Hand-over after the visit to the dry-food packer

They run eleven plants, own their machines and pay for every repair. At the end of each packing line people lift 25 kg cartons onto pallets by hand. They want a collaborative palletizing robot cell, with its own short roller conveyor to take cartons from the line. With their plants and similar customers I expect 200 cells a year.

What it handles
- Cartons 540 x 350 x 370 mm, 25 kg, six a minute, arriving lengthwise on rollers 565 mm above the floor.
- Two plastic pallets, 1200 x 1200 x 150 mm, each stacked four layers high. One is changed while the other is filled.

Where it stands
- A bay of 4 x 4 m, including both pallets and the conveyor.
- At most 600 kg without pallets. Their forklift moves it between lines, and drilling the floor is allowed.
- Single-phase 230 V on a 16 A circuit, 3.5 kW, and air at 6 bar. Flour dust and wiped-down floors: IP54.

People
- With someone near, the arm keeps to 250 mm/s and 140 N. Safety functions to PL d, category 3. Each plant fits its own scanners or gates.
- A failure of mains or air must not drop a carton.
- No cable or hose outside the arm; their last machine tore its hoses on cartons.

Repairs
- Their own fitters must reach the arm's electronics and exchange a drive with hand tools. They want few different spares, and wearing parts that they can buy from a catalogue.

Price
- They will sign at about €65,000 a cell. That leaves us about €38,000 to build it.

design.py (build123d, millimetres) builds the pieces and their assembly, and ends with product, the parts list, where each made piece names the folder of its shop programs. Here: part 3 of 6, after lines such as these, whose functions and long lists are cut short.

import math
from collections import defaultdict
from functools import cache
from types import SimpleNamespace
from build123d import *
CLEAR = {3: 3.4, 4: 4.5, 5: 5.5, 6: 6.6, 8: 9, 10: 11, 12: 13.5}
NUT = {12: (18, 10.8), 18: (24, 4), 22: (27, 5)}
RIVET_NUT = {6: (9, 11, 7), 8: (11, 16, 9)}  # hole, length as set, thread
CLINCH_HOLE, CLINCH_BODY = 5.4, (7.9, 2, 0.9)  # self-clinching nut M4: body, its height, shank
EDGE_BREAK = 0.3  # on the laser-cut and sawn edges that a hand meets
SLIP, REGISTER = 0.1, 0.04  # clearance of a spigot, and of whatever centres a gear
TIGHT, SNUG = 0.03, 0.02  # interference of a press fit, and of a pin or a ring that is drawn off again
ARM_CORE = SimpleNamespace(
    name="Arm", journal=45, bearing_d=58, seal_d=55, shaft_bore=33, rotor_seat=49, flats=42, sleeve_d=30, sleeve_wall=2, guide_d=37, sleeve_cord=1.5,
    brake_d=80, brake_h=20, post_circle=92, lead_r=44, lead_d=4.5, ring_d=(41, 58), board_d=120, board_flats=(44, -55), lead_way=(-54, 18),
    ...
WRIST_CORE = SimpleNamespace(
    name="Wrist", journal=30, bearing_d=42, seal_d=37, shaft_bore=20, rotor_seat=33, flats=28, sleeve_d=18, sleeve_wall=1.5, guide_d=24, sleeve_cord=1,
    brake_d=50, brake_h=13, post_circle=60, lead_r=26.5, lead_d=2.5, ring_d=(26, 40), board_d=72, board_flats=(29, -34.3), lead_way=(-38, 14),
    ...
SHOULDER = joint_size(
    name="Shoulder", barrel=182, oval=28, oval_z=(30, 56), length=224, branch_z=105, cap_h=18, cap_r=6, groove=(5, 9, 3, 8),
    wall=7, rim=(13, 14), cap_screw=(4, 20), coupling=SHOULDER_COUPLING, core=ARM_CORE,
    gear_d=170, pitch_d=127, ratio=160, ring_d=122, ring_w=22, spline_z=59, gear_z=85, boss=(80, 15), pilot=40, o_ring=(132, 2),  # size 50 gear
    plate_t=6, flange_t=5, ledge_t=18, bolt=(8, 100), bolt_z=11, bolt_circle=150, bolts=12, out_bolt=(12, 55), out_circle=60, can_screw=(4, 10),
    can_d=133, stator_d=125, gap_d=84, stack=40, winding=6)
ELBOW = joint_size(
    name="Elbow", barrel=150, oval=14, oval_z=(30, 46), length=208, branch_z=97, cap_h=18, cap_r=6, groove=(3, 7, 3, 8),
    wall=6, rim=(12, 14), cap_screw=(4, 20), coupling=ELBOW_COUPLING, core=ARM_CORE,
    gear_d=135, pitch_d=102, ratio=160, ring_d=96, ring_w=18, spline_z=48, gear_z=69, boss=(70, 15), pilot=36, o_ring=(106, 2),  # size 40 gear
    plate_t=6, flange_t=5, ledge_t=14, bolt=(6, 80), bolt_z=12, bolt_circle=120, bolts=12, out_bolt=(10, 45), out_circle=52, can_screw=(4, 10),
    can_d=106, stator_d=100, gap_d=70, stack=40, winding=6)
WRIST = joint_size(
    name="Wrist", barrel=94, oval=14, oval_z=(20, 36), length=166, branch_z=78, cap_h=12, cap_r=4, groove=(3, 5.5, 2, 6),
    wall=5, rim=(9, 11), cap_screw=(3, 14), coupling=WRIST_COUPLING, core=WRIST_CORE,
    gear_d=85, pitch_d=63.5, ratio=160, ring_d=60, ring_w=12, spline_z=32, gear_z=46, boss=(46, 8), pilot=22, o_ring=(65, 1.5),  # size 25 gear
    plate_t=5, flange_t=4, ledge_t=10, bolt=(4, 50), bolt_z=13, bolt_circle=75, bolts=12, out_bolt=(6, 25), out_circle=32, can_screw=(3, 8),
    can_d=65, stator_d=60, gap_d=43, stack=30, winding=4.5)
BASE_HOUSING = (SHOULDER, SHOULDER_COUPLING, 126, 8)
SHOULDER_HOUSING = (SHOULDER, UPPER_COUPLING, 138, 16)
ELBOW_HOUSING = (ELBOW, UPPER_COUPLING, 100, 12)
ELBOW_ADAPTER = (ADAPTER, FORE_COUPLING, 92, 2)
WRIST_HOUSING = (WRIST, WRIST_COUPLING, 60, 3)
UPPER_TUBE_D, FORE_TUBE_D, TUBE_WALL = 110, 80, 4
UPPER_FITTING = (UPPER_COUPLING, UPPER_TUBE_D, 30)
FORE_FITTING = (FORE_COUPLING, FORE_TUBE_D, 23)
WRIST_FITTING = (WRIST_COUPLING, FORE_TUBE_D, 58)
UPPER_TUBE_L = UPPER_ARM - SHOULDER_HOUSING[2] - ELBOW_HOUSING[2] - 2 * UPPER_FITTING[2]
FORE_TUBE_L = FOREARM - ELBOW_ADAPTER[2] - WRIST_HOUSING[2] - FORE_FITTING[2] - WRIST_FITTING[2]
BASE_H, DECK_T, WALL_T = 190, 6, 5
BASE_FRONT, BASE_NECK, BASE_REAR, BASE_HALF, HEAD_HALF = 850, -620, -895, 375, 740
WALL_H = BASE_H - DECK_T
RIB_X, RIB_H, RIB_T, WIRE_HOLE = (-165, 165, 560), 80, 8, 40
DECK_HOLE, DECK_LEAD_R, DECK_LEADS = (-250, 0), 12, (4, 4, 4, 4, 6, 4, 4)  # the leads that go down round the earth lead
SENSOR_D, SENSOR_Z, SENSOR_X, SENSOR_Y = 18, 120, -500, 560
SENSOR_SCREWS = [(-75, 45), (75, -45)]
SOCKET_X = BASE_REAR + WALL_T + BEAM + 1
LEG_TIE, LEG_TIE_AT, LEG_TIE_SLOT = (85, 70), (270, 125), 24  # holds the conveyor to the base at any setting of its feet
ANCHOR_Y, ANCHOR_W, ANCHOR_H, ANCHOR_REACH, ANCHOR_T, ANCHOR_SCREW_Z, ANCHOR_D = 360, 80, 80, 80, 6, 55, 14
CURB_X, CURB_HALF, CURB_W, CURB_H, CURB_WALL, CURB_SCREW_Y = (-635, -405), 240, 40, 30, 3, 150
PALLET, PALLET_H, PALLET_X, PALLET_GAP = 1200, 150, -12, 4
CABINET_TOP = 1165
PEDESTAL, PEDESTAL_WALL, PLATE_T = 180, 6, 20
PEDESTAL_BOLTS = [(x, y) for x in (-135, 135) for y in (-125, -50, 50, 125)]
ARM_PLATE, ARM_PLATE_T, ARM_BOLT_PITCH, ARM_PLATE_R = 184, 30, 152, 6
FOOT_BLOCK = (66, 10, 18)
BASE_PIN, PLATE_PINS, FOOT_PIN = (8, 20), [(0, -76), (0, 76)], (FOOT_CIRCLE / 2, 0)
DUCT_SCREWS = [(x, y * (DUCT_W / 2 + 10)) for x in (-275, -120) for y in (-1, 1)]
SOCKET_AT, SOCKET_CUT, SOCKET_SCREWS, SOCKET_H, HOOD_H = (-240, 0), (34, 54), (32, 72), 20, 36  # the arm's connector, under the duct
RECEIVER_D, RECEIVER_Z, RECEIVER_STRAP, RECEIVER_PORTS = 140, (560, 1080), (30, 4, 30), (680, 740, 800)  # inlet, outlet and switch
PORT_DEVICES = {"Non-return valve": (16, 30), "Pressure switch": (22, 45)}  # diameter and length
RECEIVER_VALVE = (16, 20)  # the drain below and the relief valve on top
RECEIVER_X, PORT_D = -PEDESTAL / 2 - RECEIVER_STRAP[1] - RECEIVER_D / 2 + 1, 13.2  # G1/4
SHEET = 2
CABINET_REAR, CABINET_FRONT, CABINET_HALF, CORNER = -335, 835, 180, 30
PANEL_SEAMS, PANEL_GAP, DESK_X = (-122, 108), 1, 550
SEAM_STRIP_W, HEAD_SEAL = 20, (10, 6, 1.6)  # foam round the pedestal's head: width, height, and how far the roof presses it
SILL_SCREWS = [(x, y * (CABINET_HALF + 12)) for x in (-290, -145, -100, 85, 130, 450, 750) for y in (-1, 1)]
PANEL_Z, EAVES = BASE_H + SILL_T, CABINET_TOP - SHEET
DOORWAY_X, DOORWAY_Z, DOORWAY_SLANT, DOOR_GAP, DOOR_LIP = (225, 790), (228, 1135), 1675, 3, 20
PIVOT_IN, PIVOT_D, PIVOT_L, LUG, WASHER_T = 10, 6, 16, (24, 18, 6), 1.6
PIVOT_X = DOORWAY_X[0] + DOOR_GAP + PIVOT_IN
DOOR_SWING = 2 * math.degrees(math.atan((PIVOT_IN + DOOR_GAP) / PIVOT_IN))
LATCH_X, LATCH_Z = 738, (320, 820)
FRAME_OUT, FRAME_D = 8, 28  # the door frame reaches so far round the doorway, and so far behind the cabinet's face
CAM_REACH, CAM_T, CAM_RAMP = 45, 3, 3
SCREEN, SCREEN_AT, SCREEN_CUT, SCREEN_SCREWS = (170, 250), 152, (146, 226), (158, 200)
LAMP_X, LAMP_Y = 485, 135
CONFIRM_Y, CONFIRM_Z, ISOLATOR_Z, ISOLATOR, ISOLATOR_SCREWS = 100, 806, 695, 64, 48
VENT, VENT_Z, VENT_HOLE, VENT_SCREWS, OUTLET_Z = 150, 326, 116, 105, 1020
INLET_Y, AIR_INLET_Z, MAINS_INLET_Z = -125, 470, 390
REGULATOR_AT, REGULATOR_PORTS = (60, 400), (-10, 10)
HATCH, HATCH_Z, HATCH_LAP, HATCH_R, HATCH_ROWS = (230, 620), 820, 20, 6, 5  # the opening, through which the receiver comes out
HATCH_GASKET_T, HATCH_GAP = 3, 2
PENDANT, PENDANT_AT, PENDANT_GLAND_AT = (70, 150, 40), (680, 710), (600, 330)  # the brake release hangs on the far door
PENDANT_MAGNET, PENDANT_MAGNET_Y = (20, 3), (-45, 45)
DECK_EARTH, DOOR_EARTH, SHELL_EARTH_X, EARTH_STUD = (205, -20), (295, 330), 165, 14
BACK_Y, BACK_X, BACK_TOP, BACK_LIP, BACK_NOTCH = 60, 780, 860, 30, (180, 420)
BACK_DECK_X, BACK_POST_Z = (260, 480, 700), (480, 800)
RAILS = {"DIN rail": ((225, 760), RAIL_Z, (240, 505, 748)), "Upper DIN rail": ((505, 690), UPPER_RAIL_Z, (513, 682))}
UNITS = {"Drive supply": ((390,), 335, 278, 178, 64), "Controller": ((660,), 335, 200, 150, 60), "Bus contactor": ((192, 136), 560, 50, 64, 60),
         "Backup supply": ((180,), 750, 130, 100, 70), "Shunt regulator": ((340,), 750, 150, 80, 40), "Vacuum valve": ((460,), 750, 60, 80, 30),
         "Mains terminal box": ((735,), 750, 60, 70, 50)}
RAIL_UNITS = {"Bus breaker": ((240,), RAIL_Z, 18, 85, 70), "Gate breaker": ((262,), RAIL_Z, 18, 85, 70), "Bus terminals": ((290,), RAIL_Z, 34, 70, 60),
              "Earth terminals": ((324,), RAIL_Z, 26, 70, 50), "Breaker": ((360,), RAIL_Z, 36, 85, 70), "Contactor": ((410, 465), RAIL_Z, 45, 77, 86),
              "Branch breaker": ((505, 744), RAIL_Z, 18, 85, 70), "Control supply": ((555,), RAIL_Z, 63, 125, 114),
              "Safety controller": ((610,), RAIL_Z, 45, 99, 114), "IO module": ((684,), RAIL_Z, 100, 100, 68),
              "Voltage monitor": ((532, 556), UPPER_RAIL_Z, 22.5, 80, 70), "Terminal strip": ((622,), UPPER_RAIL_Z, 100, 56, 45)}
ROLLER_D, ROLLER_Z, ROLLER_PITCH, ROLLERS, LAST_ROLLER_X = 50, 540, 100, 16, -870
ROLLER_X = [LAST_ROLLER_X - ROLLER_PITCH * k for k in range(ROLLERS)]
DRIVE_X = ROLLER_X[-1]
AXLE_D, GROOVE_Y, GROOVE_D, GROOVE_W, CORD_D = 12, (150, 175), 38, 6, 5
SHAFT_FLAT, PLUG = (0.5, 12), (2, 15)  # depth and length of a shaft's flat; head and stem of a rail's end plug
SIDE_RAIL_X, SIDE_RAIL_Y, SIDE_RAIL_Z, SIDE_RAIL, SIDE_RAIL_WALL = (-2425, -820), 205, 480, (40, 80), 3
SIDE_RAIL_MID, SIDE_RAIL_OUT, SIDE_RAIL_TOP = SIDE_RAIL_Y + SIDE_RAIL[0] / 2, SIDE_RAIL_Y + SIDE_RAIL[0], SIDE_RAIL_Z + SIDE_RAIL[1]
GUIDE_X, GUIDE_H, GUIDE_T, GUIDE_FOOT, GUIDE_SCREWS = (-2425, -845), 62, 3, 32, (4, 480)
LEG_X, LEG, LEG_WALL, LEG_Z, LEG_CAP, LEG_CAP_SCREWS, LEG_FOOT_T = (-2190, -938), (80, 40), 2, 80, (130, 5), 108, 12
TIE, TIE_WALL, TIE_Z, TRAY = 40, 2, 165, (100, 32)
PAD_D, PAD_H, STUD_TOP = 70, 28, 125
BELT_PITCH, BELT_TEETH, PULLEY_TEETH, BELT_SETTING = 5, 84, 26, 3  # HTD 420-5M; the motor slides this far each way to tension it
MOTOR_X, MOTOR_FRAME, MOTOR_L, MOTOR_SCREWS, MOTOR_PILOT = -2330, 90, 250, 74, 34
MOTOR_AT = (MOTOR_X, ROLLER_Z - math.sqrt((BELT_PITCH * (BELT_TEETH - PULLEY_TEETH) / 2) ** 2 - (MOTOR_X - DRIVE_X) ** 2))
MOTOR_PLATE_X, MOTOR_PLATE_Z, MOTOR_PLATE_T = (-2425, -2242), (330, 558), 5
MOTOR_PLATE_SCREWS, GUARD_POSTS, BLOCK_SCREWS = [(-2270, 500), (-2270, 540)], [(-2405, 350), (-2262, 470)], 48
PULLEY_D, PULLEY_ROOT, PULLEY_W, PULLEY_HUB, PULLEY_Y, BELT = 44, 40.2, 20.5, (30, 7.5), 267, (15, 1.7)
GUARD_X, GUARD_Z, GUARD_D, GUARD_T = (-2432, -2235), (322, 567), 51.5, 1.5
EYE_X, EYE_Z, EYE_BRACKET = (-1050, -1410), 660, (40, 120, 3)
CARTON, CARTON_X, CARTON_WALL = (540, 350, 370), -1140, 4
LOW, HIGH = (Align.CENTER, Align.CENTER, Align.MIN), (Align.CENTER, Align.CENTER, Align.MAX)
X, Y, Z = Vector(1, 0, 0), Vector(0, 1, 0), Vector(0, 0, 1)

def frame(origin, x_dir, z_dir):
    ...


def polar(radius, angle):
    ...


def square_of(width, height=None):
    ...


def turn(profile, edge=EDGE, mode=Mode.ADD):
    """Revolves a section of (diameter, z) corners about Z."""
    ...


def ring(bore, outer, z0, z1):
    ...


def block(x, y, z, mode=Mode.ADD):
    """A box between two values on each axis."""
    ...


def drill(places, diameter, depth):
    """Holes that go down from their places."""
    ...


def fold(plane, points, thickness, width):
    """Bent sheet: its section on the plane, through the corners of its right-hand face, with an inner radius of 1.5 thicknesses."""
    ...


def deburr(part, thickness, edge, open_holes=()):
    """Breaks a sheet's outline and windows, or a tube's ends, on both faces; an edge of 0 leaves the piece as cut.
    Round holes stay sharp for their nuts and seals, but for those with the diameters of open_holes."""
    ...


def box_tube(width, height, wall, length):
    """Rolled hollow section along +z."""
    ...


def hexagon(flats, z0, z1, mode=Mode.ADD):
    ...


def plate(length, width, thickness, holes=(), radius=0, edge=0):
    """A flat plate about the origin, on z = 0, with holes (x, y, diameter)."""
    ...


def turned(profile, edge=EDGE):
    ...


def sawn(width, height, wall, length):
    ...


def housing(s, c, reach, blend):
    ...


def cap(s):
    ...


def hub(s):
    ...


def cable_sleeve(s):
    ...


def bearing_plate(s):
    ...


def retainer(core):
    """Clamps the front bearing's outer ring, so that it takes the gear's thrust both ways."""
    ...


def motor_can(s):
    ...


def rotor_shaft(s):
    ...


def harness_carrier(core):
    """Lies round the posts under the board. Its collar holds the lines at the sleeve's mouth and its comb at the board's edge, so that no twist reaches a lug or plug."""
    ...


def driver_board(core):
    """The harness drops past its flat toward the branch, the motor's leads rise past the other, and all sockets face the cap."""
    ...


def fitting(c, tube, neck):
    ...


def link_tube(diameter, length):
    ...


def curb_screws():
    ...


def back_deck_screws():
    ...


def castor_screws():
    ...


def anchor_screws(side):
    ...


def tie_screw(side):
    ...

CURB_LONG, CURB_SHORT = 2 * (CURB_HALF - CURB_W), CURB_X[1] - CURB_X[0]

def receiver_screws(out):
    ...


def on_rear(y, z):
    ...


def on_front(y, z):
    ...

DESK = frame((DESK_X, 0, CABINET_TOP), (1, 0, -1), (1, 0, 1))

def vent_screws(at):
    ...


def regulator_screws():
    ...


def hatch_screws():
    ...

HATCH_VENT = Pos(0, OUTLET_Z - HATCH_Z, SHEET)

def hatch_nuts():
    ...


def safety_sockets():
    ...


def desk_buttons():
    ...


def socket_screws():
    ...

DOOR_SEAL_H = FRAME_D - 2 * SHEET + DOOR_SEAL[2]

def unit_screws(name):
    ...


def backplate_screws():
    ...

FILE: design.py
def make_backplate():
    rear, bend, (notch_x, notch_z) = PEDESTAL / 2, 2.5 * SHEET, BACK_NOTCH
    with BuildPart() as part:
        with BuildSketch(Plane.XZ.offset(-BACK_Y)):
            Polygon((notch_x, BASE_H + bend), (BACK_X - bend, BASE_H + bend), (BACK_X - bend, BACK_TOP), (rear + bend, BACK_TOP), (rear + bend, notch_z), (notch_x, notch_z), align=None)
        extrude(amount=-SHEET)
        fold(Plane.YZ.offset(notch_x), [(BACK_Y, BASE_H + 2 * bend), (BACK_Y, BASE_H), (BACK_Y + BACK_LIP, BASE_H)], SHEET, BACK_X - notch_x - 3 * bend)
        fold(Plane.XY.offset(notch_z), [(rear + 2 * bend, BACK_Y + SHEET), (rear, BACK_Y + SHEET), (rear, BACK_Y - BACK_LIP)], SHEET, BACK_TOP - notch_z)
        fold(Plane.XY.offset(BASE_H + 3 * bend), [(BACK_X - 2 * bend, BACK_Y), (BACK_X, BACK_Y), (BACK_X, BACK_Y + BACK_LIP)], SHEET, BACK_TOP - BASE_H - 3 * bend)
        drill(backplate_screws(), CLINCH_HOLE, SHEET)
        drill([(x, y, BASE_H + SHEET) for x, y in back_deck_screws()], CLEAR[6], SHEET)
        drill([frame((rear + SHEET, BACK_Y - BACK_LIP + 12, z), Y, X) for z in BACK_POST_Z], CLEAR[6], SHEET)
    return part.part


# ---- Bought parts of the cabinet: the panel's face is z = 0, the inside is below

@cache
def panel_device(head, behind=40):
    """A 22 mm device: its head as (diameter, z) corners, its threaded neck, its contact block."""
    return turned([(0, -behind), (18, -behind), (18, -16), (22, -16), (22, 0), *head, (0, head[-1][1])], 0)


BUTTON = ((30, 0), (30, 5), (27, 8), (22, 8), (22, 6), (20, 6), (20, 7))
STOP_BUTTON = ((30, 0), (30, 8), (20, 10), (20, 15), (36, 17), (36, 23), (28, 27))
LAMP_BASE = ((48, 0), (48, 22))
LAMP_DOME = [(0, 22), (44, 22), (44, 30), (40, 37), (30, 43), (16, 46), (0, 47)]
INLET = ((28, 0), (28, 10), (18, 12), (18, 40), (12, 44), (10, 75))
SAFETY_SOCKET = ((28, 0), (28, 3), (15, 3), (15, 14))


def selector():
    with BuildPart() as part:
        add(panel_device(((30, 0), (30, 7), (26, 10))))
        block((-13, 13), (-4, 4), (10, 22))
    return part.part


def pendant():
    """Its back lies on z = 0. The key chooses one joint; the enabling switch under it is held to release that brake."""
    wide, high, deep = PENDANT
    with BuildPart() as part:
        Box(wide, high, deep, align=LOW)
        fillet(part.edges().filter_by(Axis.Z), 10)
        fillet(part.edges().group_by(Axis.Z)[-1], 4)
        with Locations((0, high / 4, deep), (0, -high / 4, deep)):
            Cylinder(15, 8, align=LOW)
        with Locations((0, high / 4, deep)):
            Box(4, 22, 26, align=LOW)
        drill([Pos(0, y) * Rot(180, 0, 0) for y in PENDANT_MAGNET_Y], PENDANT_MAGNET[0] + SLIP, PENDANT_MAGNET[1])
    return part.part


def inlet(bore):
    with BuildPart() as part:
        add(panel_device(INLET, 24))
        Hole(bore / 2)
    return part.part


def arm_socket():
    """Its flange lies on z = 0."""
    wide, long = SOCKET_CUT
    with BuildPart() as part:
        add(plate(SOCKET_SCREWS[0] + 12, SOCKET_SCREWS[1] + 12, 3, [(x, y, CLEAR[4]) for x, y in square_of(*SOCKET_SCREWS)], 4))
        Box(wide - 1, long - 1, 2 * SOCKET_H)
    return part.part


def arm_plug():
    """Its hood goes over the socket, and its cables leave toward +x; its locking lever is left off"""
    wide, long = SOCKET_CUT
    with BuildPart() as part:
        with Locations((0, 0, SOCKET_H - 8)):
            add(plate(wide + 4, long + 4, HOOD_H, radius=3))
        Box(wide - 1 + SLIP, long - 1 + SLIP, 2 * SOCKET_H, mode=Mode.SUBTRACT)
    return part.part


def latch_housing():
    end = 1 - FRAME_D
    return turned([(14, end), (20, end), (20, -16), (22, -16), (22, 0), (29, 0), (28, 3), (25, 4), (18, 4), (18, -3), (14, -3)], 0)


def latch_spindle():
    end = 0.2 - FRAME_D - CAM_T
    with BuildPart() as part:
        turn([(0, -FRAME_D), (13.8, -FRAME_D), (13.8, -3), (17.8, -3), (17.8, 3), (0, 3)], 0)
        block((-4, 4), (-4, 4), (end, -FRAME_D))
        block((-6, 6), (-1, 1), (0, 3), Mode.SUBTRACT)
        drill([Pos(0, 0, end) * Rot(180, 0, 0)], 5, 10)
    return part.part


def latch_cam():
    """Its edges are bent back, so that it climbs onto the frame and draws the door onto its seal."""
    face = [(y, -FRAME_D - CAM_RAMP * (abs(y) > 5)) for y in (-14, -5, 5, 14)]
    with BuildPart() as part:
        with BuildSketch(Plane.YZ.offset(-10)):
            Polygon(*face, *[(y, z - CAM_T) for y, z in reversed(face)], align=None)
        extrude(amount=CAM_REACH + 10, dir=X)
        block((-4.05, 4.05), (-4.05, 4.05), (-FRAME_D - CAM_T, -FRAME_D), Mode.SUBTRACT)
    return part.part


def touchscreen():
    with BuildPart() as part:
        add(plate(*SCREEN, 7, radius=4))
        with Locations((0, 0, 7)):
            Box(SCREEN[0] - 30, SCREEN[1] - 28, 0.6, align=HIGH, mode=Mode.SUBTRACT)
        Box(SCREEN_CUT[0] - 2, SCREEN_CUT[1] - 2, 36, align=HIGH)
        drill([Pos(x, y) * Rot(180, 0, 0) for x, y in square_of(*SCREEN_SCREWS)], 4, 5.5)
    return part.part


def isolator_plate():
    return plate(ISOLATOR, ISOLATOR, 6, [(0, 0, 14)] + [(x, y, CLEAR[4]) for x, y in square_of(ISOLATOR_SCREWS)], 5)


def isolator_handle():
    with BuildPart() as part:
        turn([(0, -SHEET), (12, -SHEET), (12, 6), (52, 6), (50, 20), (0, 20)], 0)
        with Locations((0, 0, 20)):
            Box(14, 48, 24, align=LOW)
        fillet(part.edges().group_by(Axis.Z)[-1], 3)
    return part.part


def isolator_switch():
    with BuildPart() as part:
        block((-30, 30), (-30, 30), (-SHEET - 50, -SHEET))
        drill([(x, y, -SHEET) for x, y in square_of(ISOLATOR_SCREWS)], 4, 12)
    return part.part


def vent(fan):
    """Louvred grille with a collar for its filter mat; fan adds the 120 mm fan behind it."""
    with BuildPart() as part:
        add(plate(VENT, VENT, 5, [(x, y, CLEAR[4]) for x, y in square_of(VENT_SCREWS)], 4))
        with BuildSketch():
            with GridLocations(1, 6, 1, 15):
                Rectangle(VENT - 18, 3)
            with GridLocations(1, 6, 1, 23):
                Rectangle(VENT_SCREWS - 16, 3)
        extrude(amount=5, mode=Mode.SUBTRACT)
        turn(ring(VENT_HOLE - 8, VENT_HOLE - 2, -32 if fan else -8, 0), 0)
        if fan:
            turn(ring(0, 44, -32, -6), 0)
            with Locations((0, 0, -32)):
                with PolarLocations(0, 3):
                    Box(VENT_HOLE - 5, 5, 3, align=LOW)
    return part.part


def filter_mat():
    return turned(ring(0, VENT_HOLE - 8, -6, 0), 0)


def backplate_unit(name):
    _, _, width, height, depth = UNITS[name]
    with BuildPart() as part:
        add(plate(width, height + 26, 2, [(x, y, CLEAR[4]) for x, y in square_of(width - 20, height + 14)]))
        Box(width, height, depth, align=LOW)
    return part.part


def din_rail(name):
    (left, right), _, screws = RAILS[name]
    half = [(13.5, 0), (13.5, 6.5), (17.5, 6.5), (17.5, 7.5), (12.5, 7.5), (12.5, 1)]
    with BuildPart() as part:
        with BuildSketch(Plane.YZ.offset(left)):
            Polygon(*half, *[(-y, z) for y, z in reversed(half)], align=None)
        extrude(amount=right - left, dir=X)
        drill([(x, 0, 1) for x in screws], CLEAR[4], 1)
    return part.part


def rail_unit(name):
    _, _, width, height, depth = RAIL_UNITS[name]
    with BuildPart() as part:
        block((-width / 2, width / 2), (-height / 2, height / 2), (4.5, 0.7 * depth))
        block((-width / 2, width / 2), (-22.5, 22.5), (4.5, depth))
        block((-width, width), (-17.5, 17.5), (6.5, 7.5), Mode.SUBTRACT)
        block((-width, width), (-16.9, 16.9), (0, 7.5), Mode.SUBTRACT)
    return part.part


def filter_regulator():
    with BuildPart() as part:
        add(plate(70, 30, 3, [(side * 28, 0, CLEAR[4]) for side in (-1, 1)]))
        block((-20, 20), (-20, 20), (3, 46))
        with Locations(Pos(0, 0, 25) * Rot(-90, 0, 0)):
            with Locations((0, 0, -20)):
                Cylinder(18, 80, align=HIGH)
            with Locations((0, 0, 20)):
                Cylinder(15, 40, align=LOW)
        turn(ring(0, 36, 46, 60))
    return part.part


def receiver_ports():
    return [frame((RECEIVER_X - RECEIVER_D / 2 - 4, 0, z), -Y, -X) for z in RECEIVER_PORTS]


def air_receiver():
    """As it hangs on the pedestal, with its ports toward the hatch."""
    (low, high), (wide, thick, past) = RECEIVER_Z, RECEIVER_STRAP
    with BuildPart() as part:
        with Locations((RECEIVER_X, 0, low)):
            Cylinder(RECEIVER_D / 2, high - low, align=LOW)
        fillet(part.edges().filter_by(GeomType.CIRCLE), 25)
        with Locations((RECEIVER_X, 0, (low + high) / 2)):
            Cylinder(RECEIVER_VALVE[0] / 2, high - low + 2 * RECEIVER_VALVE[1])
        block((-PEDESTAL / 2 - thick, -PEDESTAL / 2), (-wide / 2, wide / 2), (low - past - 12, high + past + 12))
        drill(receiver_screws(thick), CLEAR[6], thick)
        with Locations(*receiver_ports()):
            Cylinder(11, 8, align=HIGH)
        drill(receiver_ports()[::2], PORT_D, 12)
    return part.part


def port_device(diameter, length):
    """A valve or switch with a hexagon and a G1/4 stud."""
    with BuildPart() as part:
        turn([(0, -9), (PORT_D, -9), (PORT_D, 0), (diameter, 0), (diameter, length), (0, length)])
        hexagon(diameter + 1, 0, 8)
    return part.part


def earth_stud():
    """M6 weld stud with its toothed washer and nut."""
    with BuildPart() as part:
        turn([(0, 0), (12, 0), (12, 3), (6, 3), (6, EARTH_STUD), (0, EARTH_STUD)], 0.3)
        turn(ring(6, 11, 4.2, 5), 0)
        hexagon(10, 5, 10)
    return part.part


def grommet(thickness):
    """Lines a cable hole in a plate that lies on z = 0."""
    lip, bore = WIRE_HOLE + 8, WIRE_HOLE - 6
    return turned([(bore, -2), (lip, -2), (lip, 0), (WIRE_HOLE + 1, 0), (WIRE_HOLE + 1, thickness), (lip, thickness), (lip, thickness + 2), (bore, thickness + 2)])


def deck_leads():
    """Where each lead passes the deck, from the hole's middle, and its diameter; the earth lead is the last."""
    return [(*polar(DECK_LEAD_R, 360 * k / len(DECK_LEADS)), d) for k, d in enumerate(DECK_LEADS)] + [(0, 0, 4)]


def cable_entry():
    """A grommet whose membrane closes round each lead."""
    with BuildPart() as part:
        add(grommet(DECK_T))
        add(plate(WIRE_HOLE, WIRE_HOLE, DECK_T, deck_leads(), WIRE_HOLE / 2 - 1))
    return part.part


def pallet_sensor():
    """M18 barrel under a flat head that bears on z = 0."""
    return turned([(0, -55), (15, -55), (15, -42), (SENSOR_D, -42), (SENSOR_D, 0), (24, 0), (24, 2), (0, 2)])


# ================================================================ Conveyor

RAIL_L = SIDE_RAIL_X[1] - SIDE_RAIL_X[0]


def guide_screws():
    count, pitch = GUIDE_SCREWS
    return [sum(GUIDE_X) / 2 + pitch * (k - (count - 1) / 2) for k in range(count)]


def leg_cap_screws():
    return [x + side * LEG_CAP_SCREWS / 2 for x in LEG_X for side in (-1, 1)]


def block_screws():
    return [(DRIVE_X + side * BLOCK_SCREWS / 2, ROLLER_Z) for side in (-1, 1)]


def side_rail(inward, outer_screws, top_screws):
    """Along z from the infeed end; x and y lie as the cell's y and z, and the rollers on the inward side."""
    (wide, high), wall_t, start = SIDE_RAIL, SIDE_RAIL_WALL, SIDE_RAIL_X[0]
    on = lambda side, x, z: frame((side * wide / 2, z - SIDE_RAIL_Z - high / 2, x - start), Z, X * side)
    with BuildPart() as part:
        box_tube(wide, high, wall_t, RAIL_L)
        drill([on(inward, x, ROLLER_Z) for x in ROLLER_X[:-1]], AXLE_D + 0.2, wall_t)
        drill([on(inward, DRIVE_X, ROLLER_Z)], AXLE_D + 4, wide)
        drill([on(-inward, x, z) for x, z in outer_screws], RIVET_NUT[6][0], wall_t)
        drill([frame((0, high / 2, x - start), Z, Y) for x in top_screws], RIVET_NUT[6][0], wall_t)
        drill([frame((0, -high / 2, x - start), Z, -Y) for x in leg_cap_screws()], RIVET_NUT[6][0], wall_t)
    return part.part


def eye_screws():
    return [(x, z) for x in EYE_X for z in (505, 535)]


def make_near_rail():
    return side_rail(1, block_screws() + MOTOR_PLATE_SCREWS, guide_screws())


def make_far_rail():
    return side_rail(-1, block_screws() + eye_screws(), guide_screws())


def rail_plug():
    """Its head stands on z = 0; its stem goes down into the rail, with the ribs that grip drawn bent flat"""
    (wide, high), wall_t, (head, stem_l) = SIDE_RAIL, SIDE_RAIL_WALL, PLUG
    with BuildPart() as part:
        add(plate(wide, high, head, radius=2 * wall_t))
        with Locations((0, 0, -stem_l)):
            add(sawn(wide - 2 * wall_t, high - 2 * wall_t, wall_t / 2, stem_l))
    return part.part


def make_side_guide(edge=EDGE_BREAK):
    length = GUIDE_X[1] - GUIDE_X[0]
    with BuildPart() as part:
        fold(Plane.YZ.offset(-length / 2), [(0, GUIDE_H), (0, 0), (GUIDE_FOOT, 0)], GUIDE_T, length)
        drill([(x - sum(GUIDE_X) / 2, SIDE_RAIL[0] / 2, GUIDE_T) for x in guide_screws()], CLEAR[6], GUIDE_T)
        deburr(part, GUIDE_T, edge)
    return part.part


def make_conveyor_leg():
    return sawn(*LEG, LEG_WALL, SIDE_RAIL_Z - LEG_CAP[1] - LEG_Z)


def make_leg_cap():
    return plate(LEG_CAP[0], LEG[1], LEG_CAP[1], [(0, 0, 10)] + [(side * LEG_CAP_SCREWS / 2, 0, CLEAR[6]) for side in (-1, 1)], 4)


def make_leg_sole():
    return plate(*LEG, LEG_FOOT_T, [(0, 0, 12)], 4)


LEG_TIE_T = BASE_REAR - LEG_X[1] - LEG[0] / 2


def make_leg_tie():
    """About its screw; it reaches along -x to the leg."""
    with BuildPart() as part:
        with BuildSketch():
            with Locations((SIDE_RAIL_Y - LEG_TIE_AT[0] + LEG_TIE[0] / 2, 0)):
                RectangleRounded(*LEG_TIE, 4)
            SlotCenterToCenter(LEG_TIE_SLOT, CLEAR[8], 90, mode=Mode.SUBTRACT)
        extrude(amount=LEG_TIE_T)
    return part.part


def make_long_tie():
    return sawn(TIE - 10, TIE, TIE_WALL, LEG_X[1] - LEG_X[0] - LEG[0])


def make_cross_tie():
    return sawn(TIE, TIE, TIE_WALL, 2 * SIDE_RAIL_Y)


def make_cable_tray(edge=EDGE_BREAK):
    (wide, high), length = TRAY, LEG_X[1] - LEG_X[0] + TIE
    with BuildPart() as part:
        fold(Plane.YZ.offset(-length / 2), [(-wide / 2, high), (-wide / 2, 0), (wide / 2, 0), (wide / 2, high)], SHEET, length)
        deburr(part, SHEET, edge)
    return part.part


def levelling_foot():
    return turned([(0, 0), (PAD_D, 0), (PAD_D, PAD_H - 4), (PAD_D - 10, PAD_H), (12, PAD_H), (12, STUD_TOP), (0, STUD_TOP)])


def roller_outside():
    """A roller's tube along z, which lies as the cell's y, with the two belt grooves."""
    half = SIDE_RAIL_Y - 3
    grooves = [(d, y + side * GROOVE_W / 2) for y in GROOVE_Y for d, side in ((ROLLER_D, -1), (GROOVE_D, -1), (GROOVE_D, 1), (ROLLER_D, 1))]
    return [(ROLLER_D, -half), *grooves, (ROLLER_D, half)]


def roller_shell():
    half, bore = SIDE_RAIL_Y - 3, AXLE_D + 0.1
    return turned([(bore, -half), *roller_outside(), (bore, half)])


def roller_axle():
    end, reach = SIDE_RAIL_Y, SIDE_RAIL_Y + 10
    half = [(AXLE_D, end - 2.9), (18, end - 2.9), (18, end), (AXLE_D, end), (AXLE_D, reach), (0, reach)]
    return turned([(d, -z) for d, z in reversed(half)] + half, 0)


def drive_roller_shell():
    half = SIDE_RAIL_Y - 3
    return turned([(AXLE_D - TIGHT, -half), *roller_outside(), (AXLE_D - TIGHT, half)])

DRIVE_SHAFT_Y = (-PULLEY_Y - PULLEY_W - PULLEY_HUB[1], SIDE_RAIL_OUT + 17)


def flatted_shaft(start, end):
    """From z = start to z = end, where a flat takes the pulley's set screw."""
    depth, length = SHAFT_FLAT
    with BuildPart() as part:
        turn(ring(0, AXLE_D, *sorted((start, end))), 0)
        block((AXLE_D / 2 - depth, AXLE_D), (-AXLE_D, AXLE_D), (end, end + math.copysign(length, start - end)), Mode.SUBTRACT)
    return part.part


def make_drive_shaft():
    return flatted_shaft(*DRIVE_SHAFT_Y[::-1])


def round_belt(span, root, cord):
    """An endless round belt on two equal grooves that lie span apart along x."""
    with BuildPart() as part:
        with BuildSketch():
            SlotCenterToCenter(span, root + 2 * cord)
            SlotCenterToCenter(span, root, mode=Mode.SUBTRACT)
        extrude(amount=cord / 2, both=True)
        fillet(part.edges().filter_by(Plane.XY), 0.45 * cord)
    return part.part


def toothed_belt(span):
    """The belt's back, without its teeth"""
    with BuildPart() as part:
        with BuildSketch():
            SlotCenterToCenter(span, PULLEY_ROOT + 2 * BELT[1])
            SlotCenterToCenter(span, PULLEY_ROOT, mode=Mode.SUBTRACT)
        extrude(amount=BELT[0] / 2, both=True)
    return part.part


def pulley_screw_place(radius):
    return frame((radius, 0, PULLEY_W + PULLEY_HUB[1] / 2), Z, X)


def pulley():
    """Turned to the tips of its teeth"""
    (hub_d, hub_l), bore, flange = PULLEY_HUB, AXLE_D + REGISTER, (PULLEY_W - BELT[0] - 2) / 2
    with BuildPart() as part:
        turn([(bore, 0), (PULLEY_D, 0), (PULLEY_D, PULLEY_W), (hub_d, PULLEY_W), (hub_d, PULLEY_W + hub_l), (bore, PULLEY_W + hub_l)])
        turn(ring(PULLEY_ROOT, PULLEY_D, flange, PULLEY_W - flange), 0, Mode.SUBTRACT)
        drill([pulley_screw_place(PULLEY_HUB[0] / 2)], 5, PULLEY_HUB[0] / 2)
    return part.part


def bearing_block():
    with BuildPart() as part:
        with BuildSketch():
            SlotCenterToCenter(BLOCK_SCREWS, 15)
            with GridLocations(BLOCK_SCREWS, 1, 2, 1):
                Circle(CLEAR[6] / 2, mode=Mode.SUBTRACT)
        extrude(amount=6)
        Cylinder(18, 12, align=LOW)
        Hole(10)
    return part.part


def bearing_insert():
    return turned(ring(AXLE_D - TIGHT, 19.9, 1, 16))


def gearmotor():
    """Its face is z = 0, its shaft points to +z."""
    with BuildPart() as part:
        with BuildSketch():
            RectangleRounded(MOTOR_FRAME, MOTOR_FRAME, 8)
        extrude(amount=-MOTOR_L + 40)
        Cylinder(MOTOR_FRAME / 2 - 3, MOTOR_L, align=HIGH)
        Cylinder(MOTOR_PILOT / 2, 3, align=LOW)
        drill([(0, 0, 3)], AXLE_D + 0.1, 30)
        drill([(x, y, 0) for x, y in square_of(MOTOR_SCREWS)], 6, 14)
    return part.part


def gearmotor_shaft():
    return flatted_shaft(-26.9, PULLEY_Y + PULLEY_W + PULLEY_HUB[1] - SIDE_RAIL_OUT)


def make_motor_plate():
    """Drawn flat: x as in the cell, y up from the floor."""
    holes = [([(DRIVE_X, ROLLER_Z)], AXLE_D + 4), (GUARD_POSTS, 5), (block_screws() + MOTOR_PLATE_SCREWS, CLEAR[6])]
    slots = [([MOTOR_AT], MOTOR_PILOT + 0.6), ([(MOTOR_AT[0] + x, MOTOR_AT[1] + y) for x, y in square_of(MOTOR_SCREWS)], CLEAR[6])]
    with BuildPart() as part:
        with BuildSketch():
            with Locations((sum(MOTOR_PLATE_X) / 2, sum(MOTOR_PLATE_Z) / 2)):
                RectangleRounded(MOTOR_PLATE_X[1] - MOTOR_PLATE_X[0], MOTOR_PLATE_Z[1] - MOTOR_PLATE_Z[0], 6)
            for places, diameter in holes:
                with Locations(*places):
                    Circle(diameter / 2, mode=Mode.SUBTRACT)
            for places, width in slots:
                with Locations(*places):
                    SlotCenterToCenter(2 * BELT_SETTING, width, 90, mode=Mode.SUBTRACT)
        extrude(amount=MOTOR_PLATE_T)
    return part.part


def make_belt_guard(edge=EDGE_BREAK):
    """Its face lies on z = 0 and its sides hang down; x as in the cell, y up from the floor."""
    (left, right), (low, high), bend = GUARD_X, GUARD_Z, 2.5 * GUARD_T
    with BuildPart() as part:
        fold(Plane.XZ.offset(bend - high), [(right, -GUARD_D), (right, 0), (left, 0), (left, -GUARD_D)], GUARD_T, high - low - 2 * bend)
        fold(Plane.YZ.offset(left + bend + 0.5), [(high, -GUARD_D), (high, 0), (low, 0), (low, -GUARD_D)], GUARD_T, right - left - 2 * bend - 1)
        drill([(x, y, 0) for x, y in GUARD_POSTS], CLEAR[5], GUARD_T)
        if edge:
            sides = part.edges().filter_by(GeomType.LINE).filter_by_position(Axis.Z, -GUARD_D - 1, -2 * bend)
            chamfer([cut for cut in sides if cut.length > bend], edge)
    return part.part


def make_eye_bracket():
    """Drawn flat: y up from the floor."""
    wide, _, thick = EYE_BRACKET
    low = eye_screws()[0][1] - 15
    with BuildPart() as part:
        with BuildSketch():
            with Locations((0, (low + EYE_Z + wide / 2) / 2)):
                RectangleRounded(wide, EYE_Z + wide / 2 - low, 5)
            with Locations((0, EYE_Z)):
                Circle(SENSOR_D / 2 + 0.25, mode=Mode.SUBTRACT)
            with Locations(*[(0, z) for _, z in eye_screws()[:2]]):
                Circle(CLEAR[6] / 2, mode=Mode.SUBTRACT)
        extrude(amount=thick)
    return part.part


def pallet():
    with BuildPart() as part:
        Box(PALLET, PALLET, PALLET_H, align=LOW)
        with GridLocations(1, 500, 1, 2):
            Box(PALLET, 315, 107, align=LOW, mode=Mode.SUBTRACT)
        with Locations((0, 0, 38)):
            with GridLocations(610, 1, 2, 1):
                Box(250, PALLET, 69, align=LOW, mode=Mode.SUBTRACT)
    return part.part


def carton():
    with BuildPart() as part:
        Box(*CARTON, align=LOW)
        with Locations((0, 0, CARTON_WALL)):
            Box(*[side - 2 * CARTON_WALL for side in CARTON], align=LOW, mode=Mode.SUBTRACT)
        with Locations((0, 0, CARTON[2])):
            Box(CARTON[0], 2, 2, align=HIGH, mode=Mode.SUBTRACT)
    return part.part


# ================================================================ Pieces that come in several sizes

def make_base_housing():
    return housing(*BASE_HOUSING)


def make_shoulder_housing():
    return housing(*SHOULDER_HOUSING)


def make_elbow_housing():
    return housing(*ELBOW_HOUSING)


def make_elbow_adapter():
    return housing(*ELBOW_ADAPTER)


def make_wrist_housing():
    return housing(*WRIST_HOUSING)


def make_shoulder_cap():
    return cap(SHOULDER)


def make_shoulder_hub():
    return hub(SHOULDER)


def make_shoulder_cable_sleeve():
    return cable_sleeve(SHOULDER)


def make_shoulder_bearing_plate():
    return bearing_plate(SHOULDER)


def make_shoulder_motor_can():
    return motor_can(SHOULDER)


def make_shoulder_rotor_shaft():
    return rotor_shaft(SHOULDER)


def make_elbow_cap():
    return cap(ELBOW)


def make_elbow_hub():
    return hub(ELBOW)


def make_elbow_cable_sleeve():
    return cable_sleeve(ELBOW)


def make_elbow_bearing_plate():
    return bearing_plate(ELBOW)


def make_elbow_motor_can():
    return motor_can(ELBOW)


def make_elbow_rotor_shaft():
    return rotor_shaft(ELBOW)


def make_wrist_cap():
    return cap(WRIST)


def make_wrist_hub():
    return hub(WRIST)


def make_wrist_cable_sleeve():
    return cable_sleeve(WRIST)


def make_wrist_bearing_plate():
    return bearing_plate(WRIST)


def make_wrist_motor_can():
    return motor_can(WRIST)


def make_wrist_rotor_shaft():
    return rotor_shaft(WRIST)


def make_arm_retainer():
    return retainer(ARM_CORE)


def make_wrist_retainer():
    return retainer(WRIST_CORE)


def make_arm_harness_carrier():
    return harness_carrier(ARM_CORE)


def make_wrist_harness_carrier():
    return harness_carrier(WRIST_CORE)


def make_arm_driver_board():
    return driver_board(ARM_CORE)


def make_wrist_driver_board():
    return driver_board(WRIST_CORE)


def make_upper_arm_tube():
    return link_tube(UPPER_TUBE_D, UPPER_TUBE_L)


def make_forearm_tube():
    return link_tube(FORE_TUBE_D, FORE_TUBE_L)


def make_upper_arm_fitting():
    return fitting(*UPPER_FITTING)


def make_forearm_fitting():
    return fitting(*FORE_FITTING)


def make_wrist_fitting():
    return fitting(*WRIST_FITTING)


# ================================================================ Where each copy stands, what it moves with, and when it goes in

places, bodies, joins, order = defaultdict(list), defaultdict(list), [], []
joints, couples, stops, drives, cables = [], [], [], [], []


def put(name, at, body="frame"):
    places[name].append(at)
    bodies[body].append(copy := f"{name}-{len(places[name])}")
    return copy


def step(steps, copies, way=None, travel=None, **words):
    steps.append({"put": copies, **({"from": list(way), "travel": travel} if travel else {}), **words})
    return copies


def fit(steps, name, at, way=None, travel=None, body="frame", join=(), **words):
    """One step with one copy or several; each is joined to the (copy, kind) pairs given."""
    copies = step(steps, [put(name, place, body) for place in (at if isinstance(at, list) else [at])], way, travel, **words)
    joins.extend([copy, other, kind] for copy in copies for other, kind in join)
    return copies if isinstance(at, list) else copies[0]


def axis_of(at):
    return Plane(at).z_dir


def screw_in(steps, name, at, length, body="frame"):
    """Screws along their own axes: one step for each direction."""
    ways = defaultdict(list)
    for place in at:
        ways[tuple(round(v, 5) for v in axis_of(place))].append(place)
    return [copy for way, some in ways.items() for copy in fit(steps, name, some, way, length + 2, body)]


def aside(steps, name):
    steps.append({"group": name, "steps": (inner := [])})
    return inner


def weld(*copies):
    return [(copy, "weld") for copy in copies]


def rivet_nuts(steps, host, thread, at):
    """Set into a thin wall from the face that the screws come from."""
    joins.extend([copy, host, "crimp"] for copy in screw_in(steps, f"M{thread} rivet nut", at, RIVET_NUT[thread][1]))


def with_clinch_nuts(steps, name, screws, way, travel, join=(), place=Location()):
    """A sheet whose nuts are pressed in behind it before it is fitted."""
    sheet = fit(inner := aside(steps, name), name, place, join=join)
    nuts = screw_in(inner, "Clinch nut", [at * Pos(0, 0, -SHEET) * Rot(180, 0, 0) for at in screws], 300)
    joins.extend([copy, sheet, "press"] for copy in nuts)
    step(steps, [f"@{name}"], way, travel)
    return sheet


def spot(at, x=0, y=0, z=0):
    return (at * Pos(x, y, z)).position


def hinge(name, on, moves, at, **words):
    joints.append({"name": name, "type": "hinge", "on": on, "moves": moves, "at": list(at.position), "axis": list(axis_of(at)), **words})


def cable(diameter, finish, *runs):
    """runs: (body, frame, corners in that frame). The cable goes straight between them, and round each at three diameters."""
    corners, radius = [(body, spot(at, *p)) for body, at, some in runs for p in some], 3.02 * diameter
    ways = [(b - a).normalized() for (_, a), (_, b) in zip(corners, corners[1:])]
    through = [(*corners[0], ways[0])]
    for (body, p), u, v in zip(corners[1:], ways, ways[1:]):
        angle = math.radians(u.get_angle(v))
        start, inward = p - u * (radius * math.tan(angle / 2)), (v - u * u.dot(v)).normalized() if angle > 1e-3 else u
        for t in (0, angle / 2, angle) if angle > 0.3 else (0, angle):
            point = start + u * (radius * math.sin(t)) + inward * (radius * (1 - math.cos(t)))
            if (point - through[-1][1]).length > 1.5:
                through.append((body, point, u * math.cos(t) + inward * math.sin(t)))
    through.append((*corners[-1], ways[-1]))
    cables.append({"d": diameter, "finish": finish, "through": [[body, list(p), list(way)] for body, p, way in through]})


WORLD = Location()
upright = lambda y, x=0, z=0: frame((x, y, z), X, -Y)  # a flat piece stood up along x; its thickness goes toward -y

# ---- Base, welded upside down on its deck
deck = fit(order, "Deck", Pos(0, 0, WALL_H))
pad = fit(order, "Bolt pad", Pos(0, 0, WALL_H - PLATE_T), -Z, 30, join=weld(deck))
side_walls = [upright(y) for y in (WALL_T - BASE_HALF, BASE_HALF)]
sides = [fit(order, "Side wall", at, -Z, 30, join=weld(deck)) for at in side_walls]
fit(order, "Rib", [frame((x + (2 if x > 0 else -RIB_T - 2), 0, WALL_H - RIB_H / 2), Y, X) for x in RIB_X], -Z, 200, join=weld(deck, *sides))
fit(order, "Front wall", frame((BASE_FRONT - WALL_T, 0, 0), Y, X), -Z, 200, join=weld(deck, *sides))
socket_wall = fit(order, "Socket wall", frame((SOCKET_X, 0, 0), Y, X), -Z, 30, join=weld(deck))
sensor_windows = []  # on the inside of their walls, each with the way that is outward
for side, side_wall, side_at in zip((-1, 1), sides, side_walls):
    stop_at = frame((BASE_NECK - WALL_T * (side > 0), 0, 0), Y * side, X * side)
    stop_wall = fit(order, "Stop wall", stop_at, -Z, 200, join=weld(deck, side_wall))
    fit(order, "End wall", upright(HEAD_HALF if side > 0 else WALL_T - HEAD_HALF), -Z, 200, join=weld(deck, stop_wall, socket_wall))
    sensor_windows += [(side_at * Pos(SENSOR_X, SENSOR_Z, WALL_T * (side > 0)), -side), (stop_at * Pos(SENSOR_Y, SENSOR_Z, WALL_T * (side < 0)), side)]
rear_wall = fit(order, "Rear wall", frame((BASE_REAR, 0, 0), Y, X), -Z, 30, join=weld(deck))
earth_studs = [("frame", Pos(*DECK_EARTH, BASE_H))]
fit(order, "Earth stud", earth_studs[0][1], Z, 10, join=weld(deck))
rivet_nuts(order, deck, 8, [Pos(x, y, BASE_H) for x, y in SILL_SCREWS])
screw_in(order, "M6x10 screw", [Pos(x, y, BASE_H) for x, y in castor_screws()], 10)
fit(order, "Cable entry", Pos(*DECK_HOLE, WALL_H), in_place="opened")
fit(order, "Wall grommet", [frame((x, 0, SENSOR_Z), Y, X) for x in (BASE_REAR, SOCKET_X)], in_place="opened")
pallet_sensors = []
for window, outward in sensor_windows:
    facing = Rot(0, 180 * (outward < 0), 0)
    pallet_sensors.append(at := window * facing)
    fit(order, "Sensor plate", window * Pos(0, 0, -WALL_T * (outward > 0)), -Z, 200)
    screw_in(order, "M6x10 screw", [window * Pos(x, y, WALL_T * outward) * facing for x, y in SENSOR_SCREWS], 10)
    fit(order, "Pallet sensor", at, axis_of(at), 57)
    fit(order, "Sensor nut", at * Pos(0, 0, -WALL_T - NUT[18][1]), -axis_of(at), 52)
anchors = []
for side in (-1, 1):
    rivet_nuts(order, rear_wall, 8, [frame((BASE_REAR, y, z), Y, -X) for y, z in [*anchor_screws(side), tie_screw(side)]])
    anchors.append(fit(order, "Anchor bracket", Pos(BASE_REAR, side * ANCHOR_Y), -X, 20))
    screw_in(order, "Anchor bracket screw", [frame((BASE_REAR - ANCHOR_T, y, z), Y, -X) for y, z in anchor_screws(side)], 25)
curb = aside(order, "curb")
curb_ends = [frame((sum(CURB_X) / 2, side * (CURB_HALF - CURB_W / 2), BASE_H + CURB_H / 2), Y, X) for side in (-1, 1)]
curb_end = fit(curb, "Curb end", curb_ends[0])
curb_bars = fit(curb, "Curb bar", [upright(CURB_LONG / 2, x, BASE_H + CURB_H / 2) for x, y in curb_screws() if y > 0], Y, 20, join=weld(curb_end))
fit(curb, "Curb end", curb_ends[1], Y, 20, join=weld(*curb_bars))
for bar, first in zip(curb_bars, (0, 2)):
    rivet_nuts(curb, bar, 6, [Pos(x, y, BASE_H) * Rot(180, 0, 0) for x, y in curb_screws()[first:first + 2]])
step(order, ["@curb"], Z, 20)
screw_in(order, "M6x20 screw", [Pos(x, y, WALL_H) * Rot(180, 0, 0) for x, y in curb_screws()], 20)

# ---- Pedestal and backplate
pedestal = aside(order, "pedestal")
sole = fit(pedestal, "Pedestal sole", Pos(0, 0, BASE_H))
column = fit(pedestal, "Pedestal tube", Pos(0, 0, BASE_H + PLATE_T), Z, 20, join=weld(sole))
for angle in range(0, 360, 90):
    way = Vector(*polar(1, angle))
    fit(pedestal, "Gusset", frame(way * (PEDESTAL / 2) + Z * (BASE_H + PLATE_T), way, way.cross(Z)), Z + way, 20, join=weld(sole, column))
head = fit(pedestal, "Pedestal head", Pos(0, 0, CABINET_TOP - PLATE_T), Z, 20, join=weld(column))
fit(pedestal, "Base pin", [Pos(x, y, CABINET_TOP - BASE_PIN[1] / 2) for x, y in PLATE_PINS], Z, 15, join=[(head, "press")])
fit(pedestal, "Head seal", Pos(0, 0, EAVES + HEAD_SEAL[2]), Z, 20, join=[(head, "glue")])
step(order, ["@pedestal"], Z, 20)
screw_in(order, "M12x45 screw", [Pos(x, y, BASE_H + PLATE_T) for x, y in PEDESTAL_BOLTS], 45)
with_clinch_nuts(order, "Backplate", backplate_screws(), X + Z, 20)
screw_in(order, "M6x12 screw", [Pos(x, y, BASE_H + SHEET) for x, y in back_deck_screws()], 12)
screw_in(order, "M6x12 screw", [frame((PEDESTAL / 2 + SHEET, BACK_Y - BACK_LIP + 12, z), Y, X) for z in BACK_POST_Z], 12)
for name, (along, z, *_) in UNITS.items():
    fit(order, name, [upright(BACK_Y, x, z) for x in along], -Y, 20)
    screw_in(order, "M4x6 screw", [upright(BACK_Y - 2, x, z) for x, z in unit_screws(name)], 6)
rails = {}
for name, (_, z, along) in RAILS.items():
    rails[z] = fit(order, name, upright(BACK_Y, 0, z), -Y, 20)
    screw_in(order, "M4x6 screw", [upright(BACK_Y - 1, x, z) for x in along], 6)
for name, (along, z, *_) in RAIL_UNITS.items():
    fit(order, name, [upright(BACK_Y, x, z) for x in along], -Y, 20, join=[(rails[z], "snap")])

# ---- Cabinet
cabinet = aside(order, "cabinet")
sill = fit(cabinet, "Sill", Pos(0, 0, BASE_H))
walls = [with_clinch_nuts(cabinet, "Rear cover", hatch_nuts() + regulator_screws(), Z, 20, weld(sill))]
panel_y = (SHEET - CABINET_HALF, CABINET_HALF)
walls += fit(cabinet, "Middle panel", [upright(y, sum(PANEL_SEAMS) / 2, (PANEL_Z + EAVES) / 2) for y in panel_y], Z, 20, join=weld(sill))
side_panels = fit(cabinet, "Side panel", [upright(y) for y in panel_y], Z, 20, join=weld(sill))
front_panel = with_clinch_nuts(cabinet, "Front panel", vent_screws(on_front(0, VENT_Z)), X + Z, 20, weld(sill, *side_panels))
for k, side in enumerate((-1, 1)):
    for x, neighbour in zip(PANEL_SEAMS, (walls[0], side_panels[k])):
        strip_at = upright(side * (CABINET_HALF - 1.5 * SHEET) + SHEET / 2, x, (PANEL_Z + EAVES) / 2)
        fit(cabinet, "Seam strip", strip_at, Z, EAVES, join=weld(walls[1 + k], neighbour))
earth_studs.append(("frame", frame((SHELL_EARTH_X, SHEET - CABINET_HALF, DOOR_EARTH[1]), X, Y)))
fit(cabinet, "Earth stud", earth_studs[-1][1], join=weld(side_panels[0]), path=[[0, 80, 0], [0, 0, CABINET_TOP]])
pivot_z = (DOORWAY_Z[0] + DOOR_GAP - WASHER_T - LUG[2], DOORWAY_Z[1])
door_frames, lugs = [], []
for side, hand, panel in zip((-1, 1), ("Left", "Right"), side_panels):
    inside = side * (CABINET_HALF - SHEET)
    lugs.append(fit(cabinet, "Pivot lug", [frame((PIVOT_X, inside - side * LUG[1] / 2, z), X * side, Z) for z in pivot_z], -Y * side, 20, join=weld(panel)))
    door_frames.append(fit(cabinet, f"{hand} door frame", upright(side * (CABINET_HALF - FRAME_D)), join=weld(panel), path=[[0, -side * 80, 0], [0, 0, CABINET_TOP]]))
with_clinch_nuts(cabinet, "Roof", [Pos(x, y, CABINET_TOP) for x, y in DUCT_SCREWS + socket_screws()], Z, 20, weld(*walls, *side_panels, front_panel))


def from_below(*moves):
    """The way in through the cabinet's open bottom."""
    return [list(move) for move in (*moves, -Z * CABINET_TOP)]


def panel_mount(steps, name, at, behind=40):
    fit(steps, name, at, axis_of(at), behind + 2)
    fit(steps, "Panel nut", at * Pos(0, 0, -SHEET - NUT[22][1]), -axis_of(at), behind)


def mount_vent(steps, name, mat, at):
    step(steps, [put(name, at), put(mat, at)], axis_of(at), 36)
    screw_in(steps, "M4x10 screw", [place * Pos(0, 0, 5) for place in vent_screws(at)], 10)


screen = DESK * Pos(SCREEN_AT, 0)
fit(cabinet, "Touchscreen", screen, axis_of(DESK), 40)
screw_in(cabinet, "M4x6 screw", [screen * Pos(x, y, -SHEET) * Rot(180, 0, 0) for x, y in square_of(*SCREEN_SCREWS)], 6)
confirm_buttons = [on_front(side * CONFIRM_Y, CONFIRM_Z) for side in (-1, 1)]
for name, at in zip(("Mode selector", *["Push button"] * 3, "Emergency stop button", *["Push button"] * 2), desk_buttons() + confirm_buttons):
    panel_mount(cabinet, name, at)
lamps = [Pos(LAMP_X, side * LAMP_Y, CABINET_TOP) for side in (-1, 1)]
for at in lamps:
    panel_mount(cabinet, "Status lamp", at)
    cabinet[-2]["put"].append(put("Status lamp dome", at))
air_inlet, mains_inlet = on_rear(INLET_Y, AIR_INLET_Z), on_rear(INLET_Y, MAINS_INLET_Z)
for name, at in (("Air inlet", air_inlet), ("Mains gland", mains_inlet)):
    panel_mount(cabinet, name, at, 24)
for at in safety_sockets():
    panel_mount(cabinet, "Safety socket", at, 24)
arm_connector = Pos(*SOCKET_AT, CABINET_TOP)
fit(cabinet, "Arm socket", arm_connector, Z, SOCKET_H + 2)
screw_in(cabinet, "M4x10 screw", [Pos(x, y, CABINET_TOP + 3) for x, y in socket_screws()], 10)
isolator = on_front(0, ISOLATOR_Z)
operator = step(cabinet, [put("Isolator plate", isolator), put("Isolator handle", isolator, "isolator")], X, 10)
hinge("isolator", "frame", "isolator", isolator, range=[0, 90], holds_by=operator)
fit(cabinet, "Isolator switch", isolator, path=from_below(-X * 80))
screw_in(cabinet, "M4x16 screw", [isolator * Pos(x, y, 6) for x, y in square_of(ISOLATOR_SCREWS)], 16)
mount_vent(cabinet, "Filter fan", "Filter mat", on_front(0, VENT_Z))
regulator = on_rear(*REGULATOR_AT)
fit(cabinet, "Filter regulator", regulator, -X, 10)
screw_in(cabinet, "M4x10 screw", [at * Pos(0, 0, 3) for at in regulator_screws()], 10)
for side, hand, panel, door_frame, (low_lug, high_lug) in zip((-1, 1), ("Left", "Right"), side_panels, door_frames, lugs):
    body, face, pivot_y = f"{hand.lower()} door", side * CABINET_HALF, side * (CABINET_HALF - PIVOT_IN)
    seal = fit(cabinet, "Door seal", upright(side * (CABINET_HALF - FRAME_D + SHEET) + DOOR_SEAL_H * (side > 0)), Y * side, 40, join=[(door_frame, "glue")])
    fit(cabinet, "Pivot washer", Pos(PIVOT_X, pivot_y, pivot_z[0] + LUG[2]), Z, 10)
    door = fit(cabinet, f"{hand} door", upright(face), Y * side, 30, body)
    earth_studs.append((body, frame((DOOR_EARTH[0], side * (CABINET_HALF - SHEET), DOOR_EARTH[1]), X, -Y * side)))
    fit(cabinet, "Earth stud", earth_studs[-1][1], body=body, join=weld(door), path=from_below(-Y * side * 80))
    for lug, z, way in ((low_lug, DOORWAY_Z[0] - FRAME_OUT, -Z), (high_lug, DOORWAY_Z[1] + FRAME_OUT - PIVOT_L, Z)):
        fit(cabinet, "Pivot pin", Pos(PIVOT_X, pivot_y, z), join=[(lug, "press")], path=from_below(way * (PIVOT_L + 1), -Y * side * 80))
    latches = [f"{hand.lower()} {level} latch" for level in ("lower", "upper")]
    hinge(body, "frame", body, frame((PIVOT_X, pivot_y, DOORWAY_Z[0]), X, Z * side), range=[0, DOOR_SWING], after=dict.fromkeys(latches, 90), holds_by="hand")
    stops += [{"joint": body, "at": 0, "between": [door, seal]}, {"joint": body, "at": DOOR_SWING, "between": [door, panel]}]
    for latch, z in zip(latches, LATCH_Z):
        at = frame((LATCH_X, face, z), X, Y * side)
        lock = step(cabinet, [put("Latch housing", at, body), put("Latch spindle", at, latch)], Y * side, FRAME_D + CAM_T + 2)
        for name, place, moves_with in (("Panel nut", Pos(0, 0, -SHEET - NUT[22][1]), body), ("Latch cam", WORLD, latch),
                                        ("M5x8 screw", Pos(0, 0, -FRAME_D - CAM_T) * Rot(180, 0, 0), latch)):
            fit(cabinet, name, at * place, body=moves_with, path=from_below(-Y * side * 60, -X * 60))
        hinge(latch, body, latch, at, range=[0, 90], holds_by=lock)
pendant_at, pendant_gland = (frame((x, CABINET_HALF, z), -X, Y) for x, z in (PENDANT_AT, PENDANT_GLAND_AT))
fit(cabinet, "Pendant gland", pendant_gland, Y, 26, "right door")
fit(cabinet, "Panel nut", pendant_gland * Pos(0, 0, -SHEET - NUT[22][1]), body="right door", path=from_below(-Y * 60))
station = fit(release := aside(cabinet, "pendant"), "Brake release pendant", pendant_at, body="right door")
fit(release, "Pendant magnet", [pendant_at * Pos(0, y) for y in PENDANT_MAGNET_Y], -Y, 10, "right door", [(station, "glue"), (door, "magnet")])
step(cabinet, ["@pendant"], Y, 10)
step(order, ["@cabinet"], Z, 1000)
screw_in(order, "M8x20 screw", [Pos(x, y, PANEL_Z) for x, y in SILL_SCREWS], 20)

# ---- Rear bay: filled, piped and wired through its hatch
fit(order, "Air receiver", WORLD, -X, -CABINET_REAR)
screw_in(order, "M6x12 screw", receiver_screws(RECEIVER_STRAP[1]), 12)
for name, at in zip(PORT_DEVICES, receiver_ports()[::2]):
    fit(order, name, at, -X, 12)
hatch = on_rear(0, HATCH_Z) * Pos(0, 0, HATCH_GAP)
fit(order, "Hatch gasket", hatch * Pos(0, 0, -HATCH_GAP), -X, 20, join=[(walls[0], "glue")])
with_clinch_nuts(order, "Service hatch", vent_screws(hatch * HATCH_VENT), -X, 20, place=hatch)
screw_in(order, "M4x10 screw", [hatch * Pos(x, y, SHEET) for x, y in hatch_screws()], 10)
mount_vent(order, "Outlet grille", "Outlet mat", hatch * HATCH_VENT)

# ---- Arm: every screw goes in with thread lock, which also seals the threads that lead into grease or vacuum
mount = aside(order, "arm plate")
arm_plate = fit(mount, "Arm plate", Pos(0, 0, CABINET_TOP))
foot_blocks = [frame((-FOOT_BLOCK[0] / 2, side * (ARM_PLATE - FOOT_BLOCK[1]) / 2, CABINET_TOP + ARM_PLATE_T + FOOT_BLOCK[2] / 2), Y, X) for side in (-1, 1)]
fit(mount, "Foot block", foot_blocks, Z, 10, join=weld(arm_plate))
fit(mount, "Base pin", Pos(*FOOT_PIN, CABINET_TOP + ARM_PLATE_T - BASE_PIN[1] / 2), Z, 15, join=[(arm_plate, "press")])
